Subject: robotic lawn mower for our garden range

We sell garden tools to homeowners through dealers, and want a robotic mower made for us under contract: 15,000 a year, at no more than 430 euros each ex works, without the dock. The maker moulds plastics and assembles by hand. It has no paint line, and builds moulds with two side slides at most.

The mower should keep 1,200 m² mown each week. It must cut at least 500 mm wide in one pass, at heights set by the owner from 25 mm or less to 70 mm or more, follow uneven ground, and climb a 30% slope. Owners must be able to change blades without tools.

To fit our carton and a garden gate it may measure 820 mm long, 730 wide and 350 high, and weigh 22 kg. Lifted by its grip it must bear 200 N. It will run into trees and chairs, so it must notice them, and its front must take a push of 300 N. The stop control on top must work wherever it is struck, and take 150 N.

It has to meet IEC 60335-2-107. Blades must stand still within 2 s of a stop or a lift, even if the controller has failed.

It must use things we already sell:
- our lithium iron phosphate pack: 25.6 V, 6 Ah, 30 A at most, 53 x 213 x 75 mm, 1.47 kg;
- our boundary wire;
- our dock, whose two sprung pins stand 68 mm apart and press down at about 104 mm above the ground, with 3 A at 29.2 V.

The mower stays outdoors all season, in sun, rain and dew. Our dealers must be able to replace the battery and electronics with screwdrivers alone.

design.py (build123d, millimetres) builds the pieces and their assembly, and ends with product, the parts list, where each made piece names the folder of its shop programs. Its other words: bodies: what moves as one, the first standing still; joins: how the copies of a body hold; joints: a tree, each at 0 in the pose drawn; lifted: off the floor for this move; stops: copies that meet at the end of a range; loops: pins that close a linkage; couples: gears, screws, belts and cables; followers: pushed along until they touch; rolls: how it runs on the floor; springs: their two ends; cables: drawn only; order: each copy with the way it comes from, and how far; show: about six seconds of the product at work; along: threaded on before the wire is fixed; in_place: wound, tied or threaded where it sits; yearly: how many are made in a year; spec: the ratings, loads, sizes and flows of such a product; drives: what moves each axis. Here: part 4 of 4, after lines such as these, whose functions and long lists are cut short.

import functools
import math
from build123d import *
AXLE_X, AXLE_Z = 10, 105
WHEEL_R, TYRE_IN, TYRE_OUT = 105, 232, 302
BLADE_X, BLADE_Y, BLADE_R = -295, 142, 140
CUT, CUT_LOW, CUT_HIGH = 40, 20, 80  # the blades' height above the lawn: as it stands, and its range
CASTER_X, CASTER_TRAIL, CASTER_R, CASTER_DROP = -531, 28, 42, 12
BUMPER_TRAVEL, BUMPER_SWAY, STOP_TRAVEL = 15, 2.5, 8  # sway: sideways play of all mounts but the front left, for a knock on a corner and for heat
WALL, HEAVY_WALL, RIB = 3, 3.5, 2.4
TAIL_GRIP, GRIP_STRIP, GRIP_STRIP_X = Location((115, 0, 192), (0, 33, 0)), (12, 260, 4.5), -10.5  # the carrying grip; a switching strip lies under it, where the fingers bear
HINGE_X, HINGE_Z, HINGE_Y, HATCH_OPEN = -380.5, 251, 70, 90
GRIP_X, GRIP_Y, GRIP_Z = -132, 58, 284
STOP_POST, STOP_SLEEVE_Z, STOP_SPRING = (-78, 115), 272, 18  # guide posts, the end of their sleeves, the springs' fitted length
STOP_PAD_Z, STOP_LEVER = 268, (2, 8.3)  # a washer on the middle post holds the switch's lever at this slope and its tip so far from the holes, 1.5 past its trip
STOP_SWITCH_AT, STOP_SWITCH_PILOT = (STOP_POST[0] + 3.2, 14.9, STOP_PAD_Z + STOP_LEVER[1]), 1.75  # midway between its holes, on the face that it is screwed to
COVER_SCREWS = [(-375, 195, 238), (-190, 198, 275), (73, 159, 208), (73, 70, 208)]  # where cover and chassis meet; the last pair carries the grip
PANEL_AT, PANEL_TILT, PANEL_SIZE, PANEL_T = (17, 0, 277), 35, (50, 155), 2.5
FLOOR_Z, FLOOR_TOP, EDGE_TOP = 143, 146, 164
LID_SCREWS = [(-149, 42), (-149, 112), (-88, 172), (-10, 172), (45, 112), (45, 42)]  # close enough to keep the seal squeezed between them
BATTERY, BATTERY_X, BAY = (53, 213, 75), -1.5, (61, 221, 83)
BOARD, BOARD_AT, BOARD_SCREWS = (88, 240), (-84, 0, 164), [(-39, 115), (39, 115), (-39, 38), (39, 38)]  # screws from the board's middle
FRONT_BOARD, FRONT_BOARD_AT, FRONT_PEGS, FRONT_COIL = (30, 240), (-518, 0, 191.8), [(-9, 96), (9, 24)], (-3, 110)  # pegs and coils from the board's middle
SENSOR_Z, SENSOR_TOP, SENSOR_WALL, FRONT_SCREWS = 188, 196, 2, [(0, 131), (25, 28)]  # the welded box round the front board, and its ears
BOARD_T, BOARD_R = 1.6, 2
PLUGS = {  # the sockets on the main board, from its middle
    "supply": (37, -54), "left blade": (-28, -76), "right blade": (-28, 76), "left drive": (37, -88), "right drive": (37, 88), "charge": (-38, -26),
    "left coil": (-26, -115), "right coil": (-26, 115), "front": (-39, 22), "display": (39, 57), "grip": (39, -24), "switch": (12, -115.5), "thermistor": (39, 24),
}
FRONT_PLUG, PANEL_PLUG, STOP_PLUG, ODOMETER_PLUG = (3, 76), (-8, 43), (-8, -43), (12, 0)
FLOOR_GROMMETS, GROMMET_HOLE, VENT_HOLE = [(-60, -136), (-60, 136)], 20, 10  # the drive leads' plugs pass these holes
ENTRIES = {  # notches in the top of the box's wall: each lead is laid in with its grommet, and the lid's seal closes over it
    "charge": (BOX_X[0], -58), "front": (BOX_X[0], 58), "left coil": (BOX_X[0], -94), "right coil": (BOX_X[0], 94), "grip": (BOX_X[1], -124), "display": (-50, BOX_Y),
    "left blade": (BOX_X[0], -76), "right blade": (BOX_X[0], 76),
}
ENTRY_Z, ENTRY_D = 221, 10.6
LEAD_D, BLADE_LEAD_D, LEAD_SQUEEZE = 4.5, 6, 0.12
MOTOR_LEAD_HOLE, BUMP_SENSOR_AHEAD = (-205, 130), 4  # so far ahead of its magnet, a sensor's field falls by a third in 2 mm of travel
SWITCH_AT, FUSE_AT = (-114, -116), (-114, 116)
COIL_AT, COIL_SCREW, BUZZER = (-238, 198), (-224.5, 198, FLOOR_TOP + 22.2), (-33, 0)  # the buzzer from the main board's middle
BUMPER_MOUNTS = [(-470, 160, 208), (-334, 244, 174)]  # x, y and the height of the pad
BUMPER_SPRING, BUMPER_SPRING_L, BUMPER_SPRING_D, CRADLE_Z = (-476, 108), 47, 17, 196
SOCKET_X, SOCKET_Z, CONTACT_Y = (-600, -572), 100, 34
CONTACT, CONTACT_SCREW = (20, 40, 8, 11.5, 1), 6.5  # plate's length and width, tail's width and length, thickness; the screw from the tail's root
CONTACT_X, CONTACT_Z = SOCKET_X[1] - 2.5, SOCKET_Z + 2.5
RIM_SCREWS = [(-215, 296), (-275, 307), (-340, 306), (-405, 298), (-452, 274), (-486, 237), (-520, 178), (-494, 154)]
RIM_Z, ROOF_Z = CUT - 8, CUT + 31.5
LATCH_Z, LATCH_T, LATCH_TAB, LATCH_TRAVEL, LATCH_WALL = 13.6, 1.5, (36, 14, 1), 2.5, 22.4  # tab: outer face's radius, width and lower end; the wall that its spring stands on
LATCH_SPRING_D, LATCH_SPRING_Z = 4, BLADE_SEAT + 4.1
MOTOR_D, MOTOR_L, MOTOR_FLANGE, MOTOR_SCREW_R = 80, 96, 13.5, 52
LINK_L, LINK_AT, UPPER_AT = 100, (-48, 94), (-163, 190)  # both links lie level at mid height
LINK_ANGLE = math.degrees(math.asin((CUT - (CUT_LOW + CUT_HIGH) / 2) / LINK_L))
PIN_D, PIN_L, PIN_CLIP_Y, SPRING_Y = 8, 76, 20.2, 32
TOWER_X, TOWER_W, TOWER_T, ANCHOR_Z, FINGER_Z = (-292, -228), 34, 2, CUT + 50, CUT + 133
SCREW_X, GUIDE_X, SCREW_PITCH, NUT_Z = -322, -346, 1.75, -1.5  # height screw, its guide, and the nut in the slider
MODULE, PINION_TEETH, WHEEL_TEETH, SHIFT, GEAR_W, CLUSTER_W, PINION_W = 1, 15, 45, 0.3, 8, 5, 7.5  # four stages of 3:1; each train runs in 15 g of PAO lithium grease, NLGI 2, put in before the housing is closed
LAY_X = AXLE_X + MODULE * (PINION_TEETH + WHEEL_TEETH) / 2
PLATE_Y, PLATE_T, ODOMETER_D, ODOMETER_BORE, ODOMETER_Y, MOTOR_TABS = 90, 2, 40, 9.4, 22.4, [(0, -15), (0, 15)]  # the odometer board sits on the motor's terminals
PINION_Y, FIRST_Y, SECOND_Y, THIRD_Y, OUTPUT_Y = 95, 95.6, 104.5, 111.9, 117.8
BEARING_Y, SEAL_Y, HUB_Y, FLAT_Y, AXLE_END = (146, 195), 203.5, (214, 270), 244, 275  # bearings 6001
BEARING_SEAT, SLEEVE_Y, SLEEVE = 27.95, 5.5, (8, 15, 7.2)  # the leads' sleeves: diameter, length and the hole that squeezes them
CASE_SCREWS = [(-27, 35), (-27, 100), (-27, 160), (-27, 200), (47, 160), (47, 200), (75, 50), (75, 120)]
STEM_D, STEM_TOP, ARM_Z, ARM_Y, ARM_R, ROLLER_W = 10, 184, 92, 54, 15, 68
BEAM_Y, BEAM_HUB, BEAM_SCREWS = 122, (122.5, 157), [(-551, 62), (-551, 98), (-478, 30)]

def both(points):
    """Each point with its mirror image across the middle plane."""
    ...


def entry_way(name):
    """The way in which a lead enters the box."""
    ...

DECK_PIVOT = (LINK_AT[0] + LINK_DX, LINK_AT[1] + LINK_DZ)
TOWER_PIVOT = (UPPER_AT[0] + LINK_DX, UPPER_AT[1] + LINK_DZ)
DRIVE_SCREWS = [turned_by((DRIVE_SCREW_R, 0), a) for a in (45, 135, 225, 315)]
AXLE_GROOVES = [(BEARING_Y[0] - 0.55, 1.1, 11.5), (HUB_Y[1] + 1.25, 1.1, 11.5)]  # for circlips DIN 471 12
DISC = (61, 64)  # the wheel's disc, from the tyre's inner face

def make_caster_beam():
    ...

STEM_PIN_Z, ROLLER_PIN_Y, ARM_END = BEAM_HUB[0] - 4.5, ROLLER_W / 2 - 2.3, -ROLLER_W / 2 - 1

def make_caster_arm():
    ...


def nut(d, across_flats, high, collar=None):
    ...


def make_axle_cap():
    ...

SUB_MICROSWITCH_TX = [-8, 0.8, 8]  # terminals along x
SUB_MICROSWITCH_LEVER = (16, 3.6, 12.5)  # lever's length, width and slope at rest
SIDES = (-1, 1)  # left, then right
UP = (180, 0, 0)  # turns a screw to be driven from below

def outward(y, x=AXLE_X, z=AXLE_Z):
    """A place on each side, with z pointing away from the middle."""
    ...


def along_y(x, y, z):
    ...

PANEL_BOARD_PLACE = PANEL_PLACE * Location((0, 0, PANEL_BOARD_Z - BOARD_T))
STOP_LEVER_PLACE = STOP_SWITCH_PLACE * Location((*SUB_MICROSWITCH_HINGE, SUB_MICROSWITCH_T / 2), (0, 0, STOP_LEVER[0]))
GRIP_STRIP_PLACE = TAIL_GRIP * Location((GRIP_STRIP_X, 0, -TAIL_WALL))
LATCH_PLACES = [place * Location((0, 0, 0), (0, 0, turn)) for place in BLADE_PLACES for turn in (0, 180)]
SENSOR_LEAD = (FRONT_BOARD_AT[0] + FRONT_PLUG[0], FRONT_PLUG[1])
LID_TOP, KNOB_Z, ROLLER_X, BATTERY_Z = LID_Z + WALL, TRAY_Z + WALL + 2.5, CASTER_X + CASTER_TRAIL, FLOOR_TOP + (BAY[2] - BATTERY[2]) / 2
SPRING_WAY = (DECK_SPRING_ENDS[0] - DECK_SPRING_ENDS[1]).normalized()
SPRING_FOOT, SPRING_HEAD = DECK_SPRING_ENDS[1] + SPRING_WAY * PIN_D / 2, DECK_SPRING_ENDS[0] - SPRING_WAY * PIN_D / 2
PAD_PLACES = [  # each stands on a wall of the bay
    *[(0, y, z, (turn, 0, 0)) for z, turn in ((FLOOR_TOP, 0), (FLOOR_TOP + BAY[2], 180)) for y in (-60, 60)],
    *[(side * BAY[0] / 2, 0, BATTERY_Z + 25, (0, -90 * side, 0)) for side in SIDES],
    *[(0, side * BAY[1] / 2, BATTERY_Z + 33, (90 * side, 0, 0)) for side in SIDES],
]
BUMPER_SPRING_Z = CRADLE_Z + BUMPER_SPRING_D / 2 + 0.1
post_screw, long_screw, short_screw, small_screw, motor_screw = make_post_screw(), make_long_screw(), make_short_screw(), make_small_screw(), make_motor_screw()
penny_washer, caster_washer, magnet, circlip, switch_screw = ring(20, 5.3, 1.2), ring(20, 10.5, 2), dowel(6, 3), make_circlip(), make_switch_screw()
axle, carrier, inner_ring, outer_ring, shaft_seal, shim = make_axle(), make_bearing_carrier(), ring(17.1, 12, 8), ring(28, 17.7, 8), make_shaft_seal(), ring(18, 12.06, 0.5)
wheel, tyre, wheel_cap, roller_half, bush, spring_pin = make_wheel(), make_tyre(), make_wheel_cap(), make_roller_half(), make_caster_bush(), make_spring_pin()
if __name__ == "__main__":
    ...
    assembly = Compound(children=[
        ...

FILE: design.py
        *[place * Location((0, 0, 0), UP) * shaft_seal for place in outward(SEAL_Y + 7)],  # Shaft seal
        *[place * Location((0, 0, 0), (0, 0, -90)) * circlip for y, _, _ in AXLE_GROOVES for place in outward(y - 0.5)],  # Circlip
        *[place * shim for place in outward(HUB_Y[1])],  # Shim
        *[place * wheel for place in outward(TYRE_IN)],  # Wheel
        *[place * tyre for place in outward(TYRE_IN)],  # Tyre
        *[place * wheel_cap for place in outward(TYRE_IN + DISC[1])],  # Wheel cap
        Location() * make_caster_beam(),  # Caster beam-1
        *[Location((x, y, FLOOR_Z - WALL), UP) * long_screw for x, y in both(BEAM_SCREWS)],  # Beam screw
        *[Location((CASTER_X, 0, z), (turn, 0, 0)) * bush for z, turn in zip(BEAM_HUB, (180, 0))],  # Caster bush
        Location((CASTER_X, 0, 0)) * make_caster_arm(),  # Caster arm-1
        *[place * spring_pin for place in (along_y(CASTER_X, 8, STEM_PIN_Z), Location((ROLLER_X, ROLLER_PIN_Y, CASTER_R + 8)))],  # Spring pin
        *[place * caster_washer for place in (Location((CASTER_X, 0, BEAM_HUB[0] - 3)), *outward(ROLLER_W / 2 - 5.8, ROLLER_X, CASTER_R))],  # Caster washer
        Location((CASTER_X, 0, BEAM_HUB[1] + 1 + CASTER_DROP)) * nut(10, 16, 8.4, (15, 3)),  # Caster nut-1
        Location((CASTER_X, 0, STEM_TOP)) * magnet,  # Lift magnet-1
        *[Location((ROLLER_X, 0, CASTER_R), turn) * roller_half for turn in ((90, 0, 0), (-90, 0, 180))],  # Roller half
        Location((ROLLER_X, 3.8 - ROLLER_W / 2, CASTER_R), (90, 0, 0)) * make_axle_cap(),  # Axle cap-1
    ])


# ---- The product

def made(folder, material, finish, **more):
    return {"folder": folder, "material": material, "finish": finish, **more}


def bought(name, material, finish, grams, **more):
    return {"bought": name, "material": material, "finish": finish, "grams": grams, **more}


def copies(name, *numbers):
    """Copies by their numbers; one number alone gives so many."""
    return [f"{name}-{n}" for n in (range(1, numbers[0] + 1) if len(numbers) == 1 else numbers)]


def put(what, way, travel, **more):
    return {"put": what.split(", ") if isinstance(what, str) else what, "from": list(way), "travel": travel, **more}


def first(what):
    return {"put": what.split(", ")}


def group(name, *steps):
    return {"group": name, "steps": list(steps)}


def hinge(name, on, moves, at, axis, **more):
    return {"name": name, "type": "hinge", "on": on, "moves": moves, "at": list(at), "axis": list(axis), **more}


def slide(name, on, moves, at, axis, travel, **more):
    return {"name": name, "type": "slide", "on": on, "moves": moves, "at": list(at), "axis": list(axis), "range": list(travel), **more}

def cable(d, finish, *points):
    """Each point is a body, a place and the cable's heading there."""
    return {"d": d, "finish": finish + " rubber", "through": [[body, list(at), list(way)] for body, at, way in points]}


def plug(name, dx=0, dy=0):
    """The end of a lead, on its socket on the main board."""
    x, y = PLUGS[name]
    return ("frame", (BOARD_AT[0] + x + dx, y + dy, BOARD_AT[2] + BOARD_T + 10), BELOW)


def into_box(name):
    """A lead on both sides of its grommet."""
    (x, y), way = ENTRIES[name], entry_way(name)
    return [("frame", (x + step * way[0], y + step * way[1], ENTRY_Z), way) for step in (-5, 5)]


def spot(place, x=0, y=0, z=0):
    """A point of a piece that stands at that place."""
    return tuple((place * Location((x, y, z))).position)


ABOVE, BELOW, BACK, AHEAD, ACROSS = (0, 0, 1), (0, 0, -1), (1, 0, 0), (-1, 0, 0), (0, 1, 0)
PANEL_UP = (math.sin(math.radians(PANEL_TILT)), 0, math.cos(math.radians(PANEL_TILT)))
PANEL_DOWN = tuple(-v for v in PANEL_UP)
HANDS = [(1, "left", -1), (2, "right", 1)]  # copy's number, name and side
BLACK, GREEN, RED = "#1d1e21 plastic", "#0e4f3a plastic", "#dc3420 plastic"
FLOAT = [math.degrees(math.asin((cut - (CUT_LOW + CUT_HIGH) / 2) / LINK_L)) - LINK_ANGLE for cut in (CUT_LOW, CUT_HIGH)]
LIFT = [CUT_LOW - CUT, CUT_HIGH - CUT]
KNOB = [-360 * mm / SCREW_PITCH for mm in LIFT[::-1]]
DRIVE_MOTOR = "brushed DC motor 42 x 66, 24 V 30 W, 0.08 N m at 3500 rpm"
BLADE_MOTOR = "sealed brushed DC motor 80 x 96 with flange and thermal cut-out, 24 V 200 W, 10.5 A, 0.55 N m at 3400 rpm"
BEARING = "sealed deep groove ball bearing 6001-2RS, 12 x 28 x 8"
MICRO_SWITCH = "sealed subminiature microswitch with lever, 20 x 10 x 6.4, IP67, 3 A 250 V, solder"
ROCKER_SWITCH = "sealed rectangular rocker switch 31 x 25 with gasket, IP65, cut-out 28.5 x 22, 2-pole, 16 A"
STOP_LEAD = (-104, -14, 266)  # where the stop switch's two cores enter their sheath
CHARGE_LEAD = (-520, -58, 171)  # and the charge contacts'
LATCHES = [(k, f"{hand} latch {k - 2 * n + 2}", f"{hand} blade", LATCH_PLACES[k - 1]) for n, hand, _ in HANDS for k in (2 * n - 1, 2 * n)]  # copy's number, body, the body that carries it, and place

product = {
    "name": "Robotic lawn mower",
    "yearly": 15000,
    "pieces": {
        "Chassis": made("chassis", "PP-GF30", BLACK),
        "Lid": made("lid", "PP-GF30", BLACK),
        "Lid seal": made("lid_seal", "foam", "black foam"),
        **{name: made(folder + "_grommet", "rubber EPDM", "black rubber") for name, folder in (("Floor grommet", "lead"), ("Lid grommet", "lid"), ("Harness grommet", "harness"))},
        "Battery pad": made("battery_pad", "foam", "dark grey foam"),
        "Sensor tray": made("sensor_tray", "PC", "clear"),
        "Sensor cover": made("sensor_cover", "PC", "clear"),
        "Bumper": made("bumper", "PP", "#2a2b2f plastic"),
        "Nose lens": made("nose_lens", "PC", "#4a5058 plastic"),
        "Charge socket": made("charge_socket", "ASA", BLACK),
        "Charge contact": made("charge_contact", "brass C260", "nickel"),
        "Top cover": made("top_cover", "ASA", GREEN),
        "Console": made("console", "ASA", BLACK),
        "Stop bar": made("stop_bar", "ASA", RED),
        "Display panel": made("display_panel", "ASA", "#9aa0a6 plastic"),
        "Display window": made("display_window", "PC", "clear"),
        "Status window": made("status_window", "PC", "clear"),
        "Keypad": made("keypad", "rubber EPDM", "black rubber"),
        "Hatch": made("hatch", "ASA", GREEN),
        "Hatch grip": made("hatch_grip", "ASA", BLACK),
        "Hatch pin": made("hatch_pin", "stainless steel 303", "stainless steel"),
        "Hatch tray": made("hatch_tray", "PP-GF30", BLACK),
        "Height knob": made("height_knob", "acetal (POM)", "yellow plastic"),
        "Height slider": made("height_slider", "acetal (POM)", "white plastic"),
        "Deck": made("deck", "PP-GF30", BLACK),
        "Deck rim": made("deck_rim", "PP-GF30", BLACK),
        "Deck tower": made("deck_tower", "galvanised steel DX51D", "zinc steel"),
        "Lower link": made("lower_link", "PA6-GF30", BLACK),
        "Upper link": made("upper_link", "PA6-GF30", BLACK),
        "Cross rod": made("cross_rod", "stainless steel 303", "stainless steel"),
        "Link pin": made("link_pin", "stainless steel 303", "stainless steel"),
        "Rod clamp": made("rod_clamp", "PA6", RED),
        "Blade": made("blade", "stainless spring steel 301", "stainless steel"),
        "Blade hub": made("blade_hub", "PA6-GF30", "#33363a plastic"),
        "Blade driver": made("blade_driver", "sintered stainless steel", "stainless steel"),
        "Blade latch": made("blade_latch", "stainless steel 304", "stainless steel"),
        "Latch spring": made("latch_spring", "stainless steel 304", "stainless steel"),
        "Lower case": made("lower_case", "PP-GF30", BLACK),
        "Upper case": made("upper_case", "PP-GF30", BLACK),
        "Motor plate": made("motor_plate", "galvanised steel DX51D", "zinc steel"),
        "Motor pinion": made("motor_pinion", "sintered steel", "steel"),
        "First gear": made("first_gear", "acetal (POM)", "white plastic"),
        "Second gear": made("cluster_gear", "sintered steel", "steel"),
        "Third gear": made("cluster_gear", "sintered steel", "steel"),
        "Output gear": made("output_gear", "sintered steel", "steel"),
        "Axle": made("axle", "stainless steel 303", "stainless steel"),
        "Bearing carrier": made("bearing_carrier", "PA6-GF30", BLACK),
        "Wheel": made("wheel", "PP-GF30", BLACK),
        "Tyre": made("tyre", "TPE", "#2c2d30 rubber"),
        "Wheel cap": made("wheel_cap", "PP", BLACK),
        "Caster beam": made("caster_beam", "PA6-GF30", BLACK),
        "Caster arm": made("caster_arm", "stainless steel 304", "stainless steel", threads=[{"male": True, "d": STEM_D, "pitch": 1.5, "from": [0, 0, STEM_TOP], "to": [0, 0, STEM_TOP - 18]}]),
        "Roller half": made("roller_half", "PA6", BLACK),
        "Bumper spring": made("bumper_spring", "stainless steel 304", "stainless steel"),
        "Stop spring": made("stop_spring", "stainless steel 304", "stainless steel"),
        "Deck spring": made("deck_spring", "stainless steel 304", "stainless steel"),
        **{name: made(name.lower().replace(" ", "_"), "FR4", "green plastic") for name in ("Main board", "Front board", "Display board", "Odometer board")},
        "Drive motor": bought(DRIVE_MOTOR, "steel", "zinc steel", 480, threads=[{"male": False, "d": 4, "pitch": 0.7, "from": [x, y, 0], "to": [x, y, -7.5]} for x, y in DRIVE_SCREWS]),
        "Drive rotor": bought(DRIVE_MOTOR, "steel", "steel", 13),
        "Blade motor": bought(BLADE_MOTOR, "steel", "blackened steel", 1930),
        "Blade rotor": bought(BLADE_MOTOR, "stainless steel", "steel", 70),
        "Battery": bought("lithium iron phosphate battery pack 8S2P 25.6 V 6 Ah, 30 A, with protection board, XT60 socket, and thermistor on a socket of its own", "pvc", "#2456a8 plastic", 1470),
        "Main switch": bought(ROCKER_SWITCH, "pa66", "black plastic", 10.9),
        "Main rocker": bought(ROCKER_SWITCH, "pa66", "black plastic", 3.6),
        "Stop switch": bought(MICRO_SWITCH, "pbt", "black plastic", 1.3),
        "Stop terminals": bought(MICRO_SWITCH, "brass", "silver-plated", 0.29),
        "Stop plunger": bought(MICRO_SWITCH, "stainless steel", "stainless steel", 0.2),
        "Grip strip": bought("sealed switching strip 12 x 4.5 x 260, self-adhesive, closes at 5 N, with 8k2 end resistor and lead, IP67", "rubber", "black rubber", 12),
        "Fuse holder": bought("snap-in panel holder for an ATO blade fuse, with gasket, 32 V 30 A, 6.3 tabs", "pa66", "black plastic", 9),
        "Fuse cap": bought("push-on splash cap for an ATO panel holder, 12 x 27 x 10", "rubber", "black rubber", 1.6),
        "Fuse": bought("ATO blade fuse 32 V 30 A", "pa66", "green plastic", 1.5),
        "Wire coil": bought("ferrite pick-up coil 150 mH, 12 x 22, with leads", "ferrite", "black plastic", 9),
        "LCD": bought("character LCD 16 x 2, chip on glass, I2C, 3.3 V, 72 x 24 with pins", "glass", "#5f8f6a plastic", 16),
        **{name + " vent": bought("push-in membrane vent for a 10 mm hole, 3 mm panel, IP67, passes sound", "rubber", "black rubber", 0.6) for name in ("Lid", "Case")},
        **{name + " sleeve": bought("rubber cable sleeve 4.5 x 8 x 15, EPDM", "rubber", "black rubber", 0.6) for name in ("Lead", "Sensor")},
        "Case sealant": bought("form-in-place silicone flange sealant", "silicone", "black rubber", 2.4),
        "Shaft seal": bought("rotary shaft seal 15 x 30 x 7, type AS, nbr", "rubber", "black rubber", 8.2),
        "Circlip": bought("shaft circlip DIN 471 12 x 1, groove 11.5 x 1.1", "spring steel", "blackened spring steel", 0.5, flexible=True),
        "Shim": bought("shim ring 12 x 18 x 0.5, steel, DIN 988", "steel strip, cold rolled", "steel", 0.56),
        "Caster bush": bought("flanged plain bush 10 x 12 x 10, flange 18, plastic", "filled pa6 with solid lubricant", "dark grey plastic", 0.71),
        "Gear bush": bought("wrapped composite bush 6 x 8 x 10", "mild steel strip with sintered bronze and PTFE lining", "tin-plated steel", 1.65),
        "Inner ring": bought(BEARING, "bearing steel", "steel", 8),
        "Outer ring": bought(BEARING, "bearing steel", "steel", 14),
        "Spring pin": bought("slotted spring pin ISO 8752 3 x 16, heavy duty, stainless A2", "stainless spring steel", "stainless steel", 0.53, flexible=True),
        "Axle cap": bought("push-on axle cap 10 mm, domed, steel", "spring steel", "zinc steel", 2.3),
        "Bumper magnet": bought("ring magnet 10 x 4.5 x 3, neodymium", "neodymium magnet", "nickel", 1.4),
        "Odometer magnet": bought("ring magnet 12 x 5 x 2, magnetised across, neodymium", "neodymium magnet", "nickel", 1.4),
        **{name + " washer": bought("large or penny washer M5, 20 x 1.2, zinc steel", "mild steel", "zinc steel", 2.75) for name in ("Bumper", "Stop", "Coil")},
        "Pad washer": bought("large or penny washer M5, 30 x 1.5, zinc steel", "mild steel", "zinc steel", 8.1),
        "Rain pin": {"bought": "ISO2338 3x12", "material": "brass", "finish": "nickel"},
        **{name: {"bought": size, "material": "stainless steel", "finish": "stainless steel"} for name, size in (("Guide rod", "ISO2338 8x90"), ("Height bolt", "ISO4017 M12x100"), ("Blade screw", "ISO7045 M4x8"))},
        **{name + " screw": {"bought": "TAPPING 4.2x16"} for name in ("Lid", "Socket", "Bumper", "Cover", "Console", "Tray", "Flange", "Case", "Drive", "Beam")},
        **{name + " screw": {"bought": "TAPPING 4.2x13"} for name in ("Coil", "Tower", "Magnet")},
        **{name + " screw": {"bought": "TAPPING 4.2x32"} for name in ("Stop", "Pad")},
        **{name + " screw": {"bought": "TAPPING 2.9x9.5"} for name in ("Main board", "Front board", "Lens", "Contact", "Display", "Grip", "Rim", "Clamp")},
        **{name + " magnet": {"bought": "MAGNET 6x3"} for name in ("Console", "Grip", "Lift")},
        **{name: {"bought": size} for name, size in {
            "Motor screw": "ISO7045 M4x8", "Lay shaft": "ISO2338 6x55", "Switch screw": "TAPPING 2.2x13", "Friction ring": "ORING 12x2.5",
            "Knob washer": "ISO7089 M12", "Thin nut": "ISO4035 M12", "Height nut": "ISO4032 M12", "Rod clip": "DIN6799 8", "Pin clip": "DIN6799 6",
            "Caster washer": "ISO7089 M10", "Caster nut": "ISO7040 M10"}.items()},
    },
    "bodies": {
        "frame": ["Chassis-1"],
        "bumper": ["Bumper-1", "Nose lens-1", "Charge socket-1", *copies("Bumper washer", 4), *copies("Bumper screw", 4), *[c for name in ("Lens screw", "Charge contact", "Contact screw", "Socket screw", "Bumper magnet", "Magnet screw") for c in copies(name, 2)]],
        "hatch": ["Hatch-1", "Hatch grip-1", *copies("Grip screw", 2), *copies("Grip magnet", 2)],
        "stop bar": ["Stop bar-1", "Pad washer-1", "Pad screw-1", *copies("Stop washer", 2), *copies("Stop screw", 2)],
        "stop plunger": ["Stop plunger-1"],
        "rocker": ["Main rocker-1"],
        "knob": ["Height knob-1", "Height bolt-1", "Thin nut-1", "Friction ring-1"],
        "slider": ["Height slider-1", "Height nut-1"],
        "lower link": ["Lower link-1"],
        "upper link": ["Upper link-1"],
        "deck": ["Deck-1", "Deck rim-1", "Deck tower-1", "Cross rod-2", *copies("Rod clip", 3, 4), *copies("Link pin", 2, 3), *copies("Pin clip", 3, 4, 5, 6), *copies("Rim screw", 2 * len(RIM_SCREWS)), *copies("Tower screw", 4), *copies("Blade motor", 2), *copies("Flange screw", 8)],
        "caster": ["Caster arm-1", "Caster nut-1", "Lift magnet-1", "Axle cap-1", *copies("Spring pin", 2), *copies("Caster washer", 3)],
        "roller": copies("Roller half", 2),
        **{body: [f"Blade latch-{k}"] for k, body, _, _ in LATCHES},
        **{f"{hand} {body}": members for n, hand, _ in HANDS for body, members in {
            "blade": [f"Blade rotor-{n}", f"Blade hub-{n}", f"Blade driver-{n}", f"Blade-{n}", *copies("Blade screw", 2 * n - 1, 2 * n)],
            "wheel": [*[f"{name}-{n}" for name in ("Wheel", "Tyre", "Wheel cap", "Axle", "Output gear", "Shim")], *copies("Inner ring", n, n + 2), *copies("Circlip", n, n + 2)],
            "third gear": [f"Third gear-{n}", f"Gear bush-{n + 2}"],
            "second gear": [f"Second gear-{n}", f"Gear bush-{n}"],
            "first gear": [f"First gear-{n}"],
            "rotor": [f"Drive rotor-{n}", f"Motor pinion-{n}", f"Odometer magnet-{n}"]}.items()},
    },
    "joins": [
        ["Main switch-1", "Lid-1", "snap"], ["Fuse holder-1", "Lid-1", "snap"], ["Fuse cap-1", "Fuse holder-1", "press"], ["Lid vent-1", "Lid-1", "snap"], ["Case vent-1", "Lower case-1", "snap"],
        ["Fuse-1", "Fuse holder-1", "press"],  # the holder's spring contacts grip its blades
        ["Display panel-1", "Console-1", "glue"],  # a bead all round keeps the rain from the board
        ["Display window-1", "Display panel-1", "glue"], ["Status window-1", "Display panel-1", "glue"], ["Keypad-1", "Display panel-1", "glue"], ["LCD-1", "Display board-1", "solder"],
        ["Sensor cover-1", "Sensor tray-1", "weld"], ["Sensor sleeve-1", "Sensor tray-1", "press"], ["Grip strip-1", "Top cover-1", "glue"],
        ["Height knob-1", "Height bolt-1", "overmould"], ["Height slider-1", "Height nut-1", "overmould"],
        ["Thin nut-1", "Height bolt-1", "glue"], *[[f"Motor screw-{k + 1}", f"Drive motor-{k // 4 + 1}", "glue"] for k in range(8)], *[[f"Blade screw-{k + 1}", f"Blade driver-{k // 2 + 1}", "glue"] for k in range(4)],  # thread locker
        ["Lift magnet-1", "Caster arm-1", "glue"], ["Axle cap-1", "Caster arm-1", "press"], ["Roller half-1", "Roller half-2", "weld"],
        *[[name, "Battery-1", "glue"] for name in copies("Battery pad", len(PAD_PLACES))],
        *[[f"{a}-{n}", f"{b}-1", how] for n in (1, 2) for a, b, how in (
            ("Floor grommet", "Chassis", "snap"), ("Lead sleeve", "Lower case", "clamp"),
            ("Console magnet", "Console", "glue"), ("Grip magnet", "Hatch grip", "glue"), ("Rain pin", "Display panel", "glue"), ("Rain pin", "Display board", "solder"), ("Hatch pin", "Hatch tray", "snap"), ("Caster bush", "Caster beam", "press"), ("Spring pin", "Caster arm", "press"))],
        *[[f"{a}-{n}", f"{b}-{n}", how] for n in (1, 2) for a, b, how in (
            ("Tyre", "Wheel", "overmould"), ("Wheel cap", "Tyre", "snap"), ("Blade", "Blade hub", "press"), ("Lay shaft", "Motor plate", "press"), ("Motor pinion", "Drive rotor", "glue"), ("Odometer magnet", "Drive rotor", "glue"), ("Odometer board", "Drive motor", "solder"), ("Shaft seal", "Bearing carrier", "press"))],
        *[[f"Circlip-{k}", f"Axle-{n}", "snap"] for n in (1, 2) for k in (n, n + 2)],
        *[[f"Gear bush-{k}", f"{gear} gear-{n}", "press"] for n in (1, 2) for k, gear in ((n, "Second"), (n + 2, "Third"))],
        *[[f"{a}-{k}", f"{b}-{n}", "press"] for n in (1, 2) for k in (n, n + 2) for a, b in (("Outer ring", "Bearing carrier"), ("Inner ring", "Axle"))],  # the axle's seats are j6, and are drawn at their nominal size
    ],
    "joints": [
        *[hinge(f"{hand} {body}", "frame", f"{hand} {body}", (x, side * y, AXLE_Z), ACROSS) for _, hand, side in HANDS for body, x, y in (
            ("wheel", AXLE_X, BEARING_Y[1]), ("third gear", LAY_X, THIRD_Y), ("second gear", AXLE_X, SECOND_Y), ("first gear", LAY_X, FIRST_Y), ("rotor", AXLE_X, PLATE_Y))],
        hinge("knob", "frame", "knob", (SCREW_X, 0, KNOB_Z), ABOVE, range=KNOB, after={"float": FLOAT[1]}, holds_by=["Friction ring-1", "Hatch tray-1"]),
        slide("height", "frame", "slider", (GUIDE_X, 0, FINGER_Z), ABOVE, LIFT),
        hinge("float", "frame", "lower link", (LINK_AT[0], 0, LINK_AT[1]), ACROSS, range=FLOAT, after={"knob": KNOB[1]}),
        hinge("deck pivot", "lower link", "deck", (DECK_PIVOT[0], 0, DECK_PIVOT[1]), ACROSS),
        hinge("upper link", "frame", "upper link", (UPPER_AT[0], 0, UPPER_AT[1]), ACROSS),
        *[hinge(f"{hand} blade", "deck", f"{hand} blade", (BLADE_X, side * BLADE_Y, ROOF_Z), ABOVE) for _, hand, side in HANDS],
        *[slide(body, on, body, spot(place, z=LATCH_Z), tuple(Vector(spot(place)) - Vector(spot(place, y=1))), (0, LATCH_TRAVEL)) for _, body, on, place in LATCHES],  # both tabs are squeezed to take a blade off
        {"name": "caster", "type": "turn-slide", "on": "frame", "moves": "caster", "at": [CASTER_X, 0, BEAM_HUB[0]], "axis": list(BELOW), "range": {"slide": [0, CASTER_DROP]}, "lifted": True},
        hinge("roller", "caster", "roller", (ROLLER_X, 0, CASTER_R), ACROSS),
        slide("bump", "frame", "bumper", BUMPER_MOUNTS[0], BACK, (0, BUMPER_TRAVEL)),  # it also swings a degree in its slots
        hinge("hatch", "frame", "hatch", (HINGE_X, 0, HINGE_Z), (0, -1, 0), range=[0, HATCH_OPEN], holds_by="hand"),  # two pairs of magnets hold it shut, and open it leans past centre on its stop
        slide("stop", "frame", "stop bar", (*STOP_POST, GRIP_Z), BELOW, (0, STOP_TRAVEL)),
        hinge("stop plunger", "frame", "stop plunger", spot(STOP_LEVER_PLACE), BACK, range=[-STOP_LEVER[0], SUB_MICROSWITCH_LEVER[2] - STOP_LEVER[0]]),
        hinge("main switch", "frame", "rocker", (*SWITCH_AT, LID_TOP + 1.1), AHEAD, range=[0, 16]),
    ],
    "stops": [
        {"joint": "bump", "at": 0, "between": ["Bumper-1", "Chassis-1"]}, {"joint": "bump", "at": BUMPER_TRAVEL, "between": ["Bumper-1", "Chassis-1"]},
        {"joint": "stop", "at": 0, "between": ["Stop washer-1", "Console-1"]}, {"joint": "stop", "at": STOP_TRAVEL, "between": ["Stop bar-1", "Console-1"]},
        {"joint": "hatch", "at": 0, "between": ["Hatch grip-1", "Console-1"]}, {"joint": "hatch", "at": HATCH_OPEN, "between": ["Hatch-1", "Top cover-1"]},
        {"joint": "float", "at": FLOAT[0], "between": ["Deck tower-1", "Height slider-1"]},  # the deck hangs on the slider, and rides up from it over bumps
        {"joint": "height", "at": LIFT[0], "between": ["Height slider-1", "Chassis-1"]}, {"joint": "height", "at": LIFT[1], "between": ["Height slider-1", "Thin nut-1"]},
        *[{"joint": body, "at": at, "between": [f"Blade latch-{k}", f"Blade hub-{(k + 1) // 2}"]} for k, body, _, _ in LATCHES for at in (0, LATCH_TRAVEL)],
    ],
    "loops": [{"between": ["upper link", "deck"], "at": [TOWER_PIVOT[0], 0, TOWER_PIVOT[1]], "axis": list(ACROSS)}],
    "couples": [
        {"follows": "height", "drive": "knob", "ratio": -SCREW_PITCH / 360, "between": ["Height nut-1", "Height bolt-1"]},
        *[{"follows": f"{hand} {fast}", "drive": f"{hand} {slow}", "ratio": -WHEEL_TEETH / PINION_TEETH, "between": [f"{pinion}-{n}", f"{gear}-{n}"]} for n, hand, _ in HANDS for fast, slow, pinion, gear in (
            ("third gear", "wheel", "Third gear", "Output gear"), ("second gear", "third gear", "Second gear", "Third gear"), ("first gear", "second gear", "First gear", "Second gear"), ("rotor", "first gear", "Motor pinion", "First gear"))],
    ],
    "followers": [
        {"joint": "stop plunger", "between": ["Stop plunger-1", "Pad washer-1"], "toward": 1},
    ],
    "springs": [spring for n, _, side in HANDS for spring in (
        {"copy": f"Bumper spring-{n}", "from": ["bumper", [BUMPER_SPRING[0], side * BUMPER_SPRING[1], BUMPER_SPRING_Z]], "to": ["frame", [BUMPER_SPRING[0] + BUMPER_SPRING_L, side * BUMPER_SPRING[1], BUMPER_SPRING_Z]]},
        {"copy": f"Stop spring-{n}", "from": ["frame", [STOP_POST[0], side * STOP_POST[1], GRIP_Z]], "to": ["stop bar", [STOP_POST[0], side * STOP_POST[1], GRIP_Z + STOP_SPRING]]},
        {"copy": f"Deck spring-{n}", "from": ["deck", [SPRING_FOOT.X, side * SPRING_Y, SPRING_FOOT.Z]], "to": ["frame", [SPRING_HEAD.X, side * SPRING_Y, SPRING_HEAD.Z]]})] + [
        {"copy": f"Latch spring-{k}", "from": [on, list(spot(place, 0, LATCH_WALL, LATCH_SPRING_Z))], "to": [body, list(spot(place, 0, LATCH_TAB[0] - LATCH_T, LATCH_SPRING_Z))]} for k, body, on, place in LATCHES],
    "drives": [drive for n, hand, _ in HANDS for drive in (
        {"joint": f"{hand} wheel", "by": [f"Drive motor-{n}", f"Drive rotor-{n}"], "rated": 4.7, "peak": 10, "speed": 259},
        {"joint": f"{hand} blade", "by": [f"Blade motor-{n}", f"Blade rotor-{n}"], "rated": 0.55, "peak": 1.1, "speed": 3400 * 6})],
    "rolls": {"along": list(AHEAD), "wheels": [["left wheel", "Tyre-1"], ["right wheel", "Tyre-2"], ["roller", "Roller half-1", "Roller half-2"]]},
    # Battery rail, 25.6 V, 24 A with all four drives at their rating: pack, 30 A fuse, main board. The controller reads the shunts, and cuts the blades' duty where the pack would give over 30 A.
    #   Blade motors, 10.5 A and 21 A at peak: each has a 40 A changeover relay (30 A on its resting contact), a low-side transistor, a 30 A freewheel diode and an XT30 plug; the lead passes a harness grommet and hangs in a slack loop.
    #   A relay that drops parts its motor from the rail and lays it across 0.39 ohm: 30 A at first, and the blade stands within 2 s. The controller reads each contact.
    #   Drive motors, 1.5 A and 3.5 A at peak: each has an H-bridge and a 10 A changeover relay that shorts the motor when it drops; the leads pass the floor's grommets.
    # Switched rail, 25.6 V, 0.3 A: from the battery rail through a 0.75 A resettable fuse and the main switch, for the logic and the four relays' coils.
    #   The coils' 0.12 A runs through the display's lead and the stop switch, which is held shut. A push on the bar, a broken lead, a hand in the carrying grip or the caster's drop clears a latch, which
    #   drops all four relays without the controller's help, until the go key is pressed.
    # Charge rail, 29.2 V, 3 A: from the dock through the nose contacts, a diode, a shunt and a transistor to the battery rail; the controller switches it by the pack's thermistor and the current.
    # Logic rails, 5 V 0.5 A and 3.3 V 0.2 A: step-down converter and regulator on the main board, for controller, tilt sensor and buzzer, and
    #   odometer boards (3 cores each), front board with bump and lift sensors, lamp and two wire coils (8 cores), display board with keys, rain pins and the stop loop (10 cores). A coin cell keeps the clock.
    # The two rear wire coils and the grip strip reach the main board by a twisted pair each. The leads of main switch, fuse and display are long enough to be plugged with lid or console held aside.
    "cables": [
        cable(4, "red", ("frame", (BATTERY_X - 32.5, 5, BATTERY_Z + 56), AHEAD), ("frame", (-62, 40, 212), (-0.3, 1, 0)), ("frame", (-80, 122, 196), (-0.5, 1, -0.3)), ("frame", (-102, 133, 188), (-1, -0.2, 0)), ("frame", (FUSE_AT[0], FUSE_AT[1] + 4.6, LID_TOP - 31), ABOVE)),
        cable(4, "red", ("frame", (FUSE_AT[0], FUSE_AT[1] - 4.6, LID_TOP - 31), BELOW), ("frame", (-100, 104, 194), (1, -0.6, 0)), ("frame", (-78, 50, 204), (0, -1, 0)), ("frame", (-68, -48, 202), (0.6, -1, 0)), plug("supply", 0, -3.6)),
        cable(4, "black", ("frame", (BATTERY_X - 32.5, -5, BATTERY_Z + 56), AHEAD), ("frame", (-52, -26, 203), (0, -1, -0.2)), plug("supply", 0, 3.6)),
        cable(2.5, "grey", ("frame", (BATTERY_X - 32.5, 24, BATTERY_Z + 56.5), AHEAD), plug("thermistor")),
        *[cable(1.8, "red", ("frame", (SWITCH_AT[0] + 5.5, SWITCH_AT[1] + 5 + 5 * end, LID_TOP - 26), BELOW), ("frame", (-90, -132 + 2 * end, 198), BACK), plug("switch", end)) for end in (-1, 1)],
        *[cable(1.5, "blue", ("frame", (STOP_POST[0] - 1.6, STOP_SWITCH_AT[1] - dy, GRIP_Z - 4.1), AHEAD), ("frame", (-90, STOP_SWITCH_AT[1] - dy, 278), (-1, 0, -0.4)), ("frame", STOP_LEAD, (0, -1, 0))) for dy in SUB_MICROSWITCH_TX[:2]],
        cable(LEAD_D, "grey", ("frame", STOP_LEAD, (0, -1, 0)), ("frame", (-76, -46, 258), (1, -0.1, -0.1)), ("frame", (-26, -43, 252), BACK), ("frame", spot(PANEL_BOARD_PLACE, *STOP_PLUG, -5), PANEL_UP)),
        cable(LEAD_D, "grey", ("frame", spot(PANEL_BOARD_PLACE, *PANEL_PLUG, -5), PANEL_DOWN), ("frame", (-22, 50, 254), (-1, 0.5, 0)), ("frame", (-44, 110, 251), (-0.1, 1, 0)), ("frame", (-50, 163, 251), ACROSS), ("frame", (-50, 178, 236), BELOW), *into_box("display"), ("frame", (-47, 78, 210), (0, -1, -0.4)), plug("display")),
        cable(LEAD_D, "grey", ("frame", (*SENSOR_LEAD, FRONT_BOARD_AT[2]), BELOW), ("frame", (*SENSOR_LEAD, SENSOR_Z - 14), BELOW), ("frame", (SENSOR_LEAD[0] + 15, SENSOR_LEAD[1], SENSOR_Z - 29), BACK), ("frame", (-400, 70, 182), BACK), ("frame", (-240, 62, 200), BACK), *into_box("front"), ("frame", (-114, 42, 212), (-0.1, -1, -0.4)), plug("front")),
        cable(LEAD_D, "grey", ("frame", spot(GRIP_STRIP_PLACE, 0, -GRIP_STRIP[1] / 2, -GRIP_STRIP[2] / 2), (0, -1, 0)), ("frame", (86, -146, 194), AHEAD), ("frame", (58, -132, 211), (-1, 0.6, 0.7)), *into_box("grip"), ("frame", (-36, -110, 218), (-0.6, 1, 0)), ("frame", (-42, -44, 212), (0, 1, -0.4)), plug("grip")),
        *[cable(2, colour, ("bumper", (CONTACT_X + CONTACT[3], side * CONTACT_Y, CONTACT_Z + CONTACT[4]), ABOVE), ("frame", (-568, side * 50, 150), ABOVE), ("frame", (-550, side * 52, 169), (1, -0.3 * (side + 1), 0)), ("frame", CHARGE_LEAD, BACK)) for side, colour in zip(SIDES, ("black", "red"))],
        cable(LEAD_D, "black", ("frame", CHARGE_LEAD, BACK), ("frame", (-400, -64, 178), BACK), ("frame", (-240, -62, 200), BACK), *into_box("charge"), ("frame", (-114, -44, 212), (-0.1, 1, -0.4)), plug("charge")),
        *[lead for _, hand, side in HANDS for lead in (
            cable(BLADE_LEAD_D, "black", ("deck", (BLADE_X + MOTOR_D / 2 + 6, side * BLADE_Y, ROOF_Z + MOTOR_FLANGE + 9), BACK), ("frame", (MOTOR_LEAD_HOLE[0], side * MOTOR_LEAD_HOLE[1], FLOOR_Z + 15), ABOVE), ("frame", (-188, side * 98, 208), (0.5, -side, 0.8)), *into_box(f"{hand} blade"), plug(f"{hand} blade")),
            cable(LEAD_D, "grey", ("frame", (COIL_AT[0], side * COIL_AT[1], FLOOR_TOP + 22), ABOVE), ("frame", (-222, side * 184, 196), (1, -side * 0.8, 0.8)), ("frame", (-174, side * 120, 224), (0.5, -side, 0)), *into_box(f"{hand} coil"), ("frame", (-114, side * 98, 206), (0.3, side * 0.4, -1)), plug(f"{hand} coil")),
            cable(LEAD_D, "grey", ("frame", (AXLE_X + ODOMETER_PLUG[0], side * (ODOMETER_Y - BOARD_T), AXLE_Z), (0, -side, 0)), ("frame", (AXLE_X - 8, side * SLEEVE_Y, AXLE_Z), AHEAD), ("frame", (-33, side * SLEEVE_Y, AXLE_Z), AHEAD), ("frame", (-58, side * 36, 120), (0, side, 0)), ("frame", (-60, side * 111, 120), (0, side, 0)),
                  ("frame", (*FLOOR_GROMMETS[side > 0], FLOOR_Z - 4), ABOVE), ("frame", (*FLOOR_GROMMETS[side > 0], 180), ABOVE), ("frame", (-54, side * 112, 202), (0, -side, 0)), plug(f"{hand} drive")))],
    ],
    "order": [
        first("Chassis-1"),
        put(copies("Wire coil", 2), ABOVE, 150),
        put(copies("Coil washer", 2), ABOVE, 130),
        put(copies("Coil screw", 2), ABOVE, 140),
        group("beam", first("Caster beam-1"), put("Caster bush-1", BELOW, 30), put("Caster bush-2", ABOVE, 30)),
        put("@beam", BELOW, 60),
        put(copies("Beam screw", 6), BELOW, 60),
        group("roller", first("Roller half-1"), put("Roller half-2", ACROSS, 50)),
        group("caster", first("Caster arm-1"), put("Spring pin-1", ACROSS, 80), put("Spring pin-2", BELOW, 40), put("Caster washer-1", ABOVE, 80), put("Caster washer-3", (0, -1, 0), 80), put("@roller", (0, -1, 0), 90), put("Caster washer-2", (0, -1, 0), 30), put("Axle cap-1", (0, -1, 0), 30)),
        put("@caster", BELOW, 90),
        put("Caster nut-1", ABOVE, 130),
        put("Lift magnet-1", ABOVE, 110),
        group("sensor box", first("Sensor tray-1"), put("Sensor sleeve-1", BELOW, 30), put("Front board-1", ABOVE, 40), put("Sensor cover-1", ABOVE, 30)),
        put("@sensor box", ABOVE, 130),
        put("Main board-1", ABOVE, 130),
        put(copies("Front board screw", 4) + copies("Main board screw", 8), ABOVE, 140),
        group("battery", first("Battery-1"), put(copies("Battery pad", 2), BELOW, 20), put(copies("Battery pad", 3, 4), ABOVE, 20), *[put(f"Battery pad-{n}", way, 20) for n, way in enumerate((AHEAD, BACK, (0, -1, 0), ACROSS), 5)]),
        put("@battery", ABOVE, 150),
        put(copies("Bumper spring", 2), ABOVE, 90),
        group("socket", first("Charge socket-1"), put(copies("Charge contact", 2), AHEAD, 60), put(copies("Contact screw", 2), BELOW, 30)),
        group("bumper", first("Bumper-1"), put("Nose lens-1", BELOW, 180), put(copies("Lens screw", 2) + copies("Bumper magnet", 2), BELOW, 170), put(copies("Magnet screw", 2), BELOW, 170), put("@socket", BELOW, 100), put(copies("Socket screw", 2), BELOW, 110)),
        put("@bumper", ABOVE, 240),
        put(copies("Bumper washer", 4), BELOW, 220),
        put(copies("Bumper screw", 4), BELOW, 230),
        group("cover", first("Top cover-1"), put("Grip strip-1", BELOW, 90)),
        put("@cover", ABOVE, 180),
        put(copies("Cover screw", 2 * len(COVER_SCREWS)), BELOW, 290),
        *[step for n, hand, side in HANDS for step in (
            *[group(f"{hand} {gear.lower()}", first(f"{gear}-{n}"), put(f"Gear bush-{k}", (0, side, 0), 20)) for gear, k in (("Second gear", n), ("Third gear", n + 2))],
            group(f"{hand} axle", first(f"Bearing carrier-{n}"), put(f"Inner ring-{n}, Outer ring-{n}", (0, -side, 0), 20), put(f"Inner ring-{n + 2}, Outer ring-{n + 2}", (0, side, 0), 30), put(f"Shaft seal-{n}", (0, side, 0), 20), put(f"Axle-{n}", (0, side, 0), 120), put(f"Circlip-{n}", (0, -side, 0), 60),
                  put(f"Output gear-{n}", (0, -side, 0), 50), put(f"@{hand} second gear", (0, -side, 0), 30)),
            group(f"{hand} plate", first(f"Motor plate-{n}"), put(f"Lay shaft-{n}", (0, side, 0), 30)),
            group(f"{hand} train", first(f"Drive motor-{n}, Drive rotor-{n}"), put(f"Odometer board-{n}", (0, -side, 0), 20), put(f"Odometer magnet-{n}", (0, -side, 0), 20), put(f"@{hand} plate", (0, side, 0), 30), put(copies("Motor screw", *range(4 * n - 3, 4 * n + 1)), (0, side, 0), 30), put(f"Motor pinion-{n}", (0, side, 0), 30),
                  put(f"First gear-{n}", (0, side, 0), 60), put(f"@{hand} third gear", (0, side, 0), 40)))],
        group("drive unit", first("Lower case-1"), put("Case vent-1", BELOW, 20), put("@left train", ABOVE, 70), put("@right train", ABOVE, 70), put("@left axle", ABOVE, 70), put("@right axle", ABOVE, 70),  # the gears roll into mesh as each axle is lowered
              put(copies("Lead sleeve", 2), ABOVE, 50), {"put": ["Case sealant-1"], "in_place": "poured"}, put("Upper case-1", ABOVE, 60), put(copies("Case screw", 2 * len(CASE_SCREWS)), BELOW, 70)),
        put(copies("Floor grommet", 2), BELOW, 150),  # each comes on its drive lead
        put("@drive unit", BELOW, 160),
        put(copies("Drive screw", 4), BELOW, 170),
        group("deck", first("Deck-1"), put("Deck rim-1", BELOW, 40), put(copies("Rim screw", 2 * len(RIM_SCREWS)), BELOW, 30), put("Blade motor-1, Blade rotor-1", ABOVE, 60), put("Blade motor-2, Blade rotor-2", ABOVE, 60), put(copies("Flange screw", 8), ABOVE, 110),
              put("Lower link-1", BACK, 60), put(copies("Cross rod", 2), ACROSS, 500), put(copies("Rod clip", 4), BACK, 40)),
        put("@deck", BELOW, 190),
        put("Rod clamp-1", BELOW, 110),
        put(copies("Clamp screw", 4), BELOW, 120),
        put("Guide rod-1", ABOVE, 180),
        group("slider", first("Height nut-1"), put("Height slider-1", ABOVE, 30)),  # slider, knob and tyres are moulded on
        put("@slider", ABOVE, 160),
        group("tower", first("Deck tower-1"), put("Upper link-1", BACK, 60), put(copies("Link pin", 2, 3), ACROSS, 80), put(copies("Pin clip", 3, 4, 5, 6), ABOVE, 130)),
        put("@tower", ABOVE, 260),
        put(copies("Tower screw", 4), BELOW, 100),
        put(copies("Deck spring", 2), tuple(SPRING_WAY), 60, path=[[SPRING_WAY.X * 5, 0, SPRING_WAY.Z * 5], [0, 0, 240]]),
        {"put": ["Link pin-1"], "path": [[0, 62, 0], [0, 0, 140]]},
        put(copies("Pin clip", 2), ABOVE, 140),
        put(copies("Lid grommet", len(ENTRIES) - 2) + copies("Harness grommet", 2), ABOVE, 110),  # now every lead is laid in and plugged, and the box is shut
        group("lid", first("Lid-1"), put("Lid seal-1", BELOW, 20), put("Lid vent-1", ABOVE, 40), put("Main switch-1, Main rocker-1", ABOVE, 60), put("Fuse holder-1", ABOVE, 60), put("Fuse-1", ABOVE, 40), put("Fuse cap-1", ABOVE, 40)),
        {"put": ["@lid"], "path": [[0, 0, 45], [65, 0, 0], [0, 0, 80]]},
        put(copies("Lid screw", 2 * len(LID_SCREWS)), ABOVE, 100),
        group("panel", first("Display panel-1"), put("Display window-1, Status window-1", PANEL_UP, 20), put(["Keypad-1", *copies("Rain pin", 2)], PANEL_DOWN, 30)),
        group("display board", first("Display board-1"), put("LCD-1", PANEL_UP, 20)),
        group("console", first("Console-1"), put("@panel", PANEL_UP, 60), put("@display board", PANEL_DOWN, 80), put(copies("Display screw", 4), PANEL_DOWN, 80), put("Stop switch-1, Stop terminals-1, Stop plunger-1", BELOW, 60), put(copies("Switch screw", 2), AHEAD, 60),
              put(copies("Console magnet", 2) + copies("Stop spring", 2), ABOVE, 50), put("Stop bar-1", ABOVE, 60), put(["Pad washer-1", *copies("Stop washer", 2)], BELOW, 50), put(["Pad screw-1", *copies("Stop screw", 2)], BELOW, 70)),
        put("@console", ABOVE, 90),
        put(copies("Console screw", 4), BELOW, 300),
        group("knob", first("Height bolt-1"), put("Height knob-1", ABOVE, 30)),
        group("tray", first("Hatch tray-1"), put("Knob washer-1", ABOVE, 30), put("@knob", ABOVE, 120), put("Friction ring-1", BELOW, 110), put("Thin nut-1", BELOW, 110)),
        put("@tray", ABOVE, 190),
        put(copies("Tray screw", 4), ABOVE, 100),
        group("hatch", first("Hatch-1"), put("Hatch grip-1", BELOW, 70), put(copies("Grip screw", 2) + copies("Grip magnet", 2), BELOW, 60), put("Hatch pin-1", (0, -1, 0), 90), put("Hatch pin-2", ACROSS, 90)),
        put("@hatch", ABOVE, 80),
        *[step for n, hand, side in HANDS for step in (
            group(f"{hand} wheel", first(f"Wheel-{n}"), put(f"Tyre-{n}", (0, side, 0), 80)),
            put(f"@{hand} wheel", (0, side, 0), 130), put(f"Shim-{n}", (0, side, 0), 70), put(f"Circlip-{n + 2}", (0, side, 0), 70), put(f"Wheel cap-{n}", (0, side, 0), 60),
            group(f"{hand} blade", first(f"Blade hub-{n}"), put(copies("Latch spring", 2 * n - 1, 2 * n), ABOVE, 20), put(copies("Blade latch", 2 * n - 1, 2 * n), ABOVE, 20), put(f"Blade driver-{n}", ABOVE, 30), put(f"Blade-{n}", BELOW, 20), put(copies("Blade screw", 2 * n - 1, 2 * n), BELOW, 30)),
            put(f"@{hand} blade", BELOW, 80))],  # the shaft's cone pushes the latches back, and they click into its groove
    ],
    "show": [
        {"move": {"hatch": 85}, "seconds": 1},
        {"move": {"knob": -360 * 20 / SCREW_PITCH, "float": -2 * LINK_ANGLE}, "seconds": 1},
        {"move": {"hatch": 0}, "seconds": 0.8},
        {"move": {"roll": 900, "left blade": 3600, "right blade": -3600}, "seconds": 2.4, "steady": True},
        {"move": {"bump": BUMPER_TRAVEL}, "seconds": 0.2},
        {"move": {"roll": 600, "bump": 0, "caster.turn": 180, "left blade": 5040, "right blade": -5040}, "seconds": 1},
        {"move": {"stop": STOP_TRAVEL}, "seconds": 0.3},
    ],
    "spec": {"size": [735, 660, 316], "grams": 20000, "volts": 25.6, "loads": [
        {"on": "Top cover-1", "newtons": 200, "way": list(ABOVE), "at": [112, 0, 190]},  # carried by the grip in its tail
        {"on": "Bumper-1", "newtons": 300, "way": list(BACK), "at": [-604, 100, 110]}, {"joint": "stop", "newtons": 150}, {"joint": "left wheel", "newton_metres": 10}]},
}
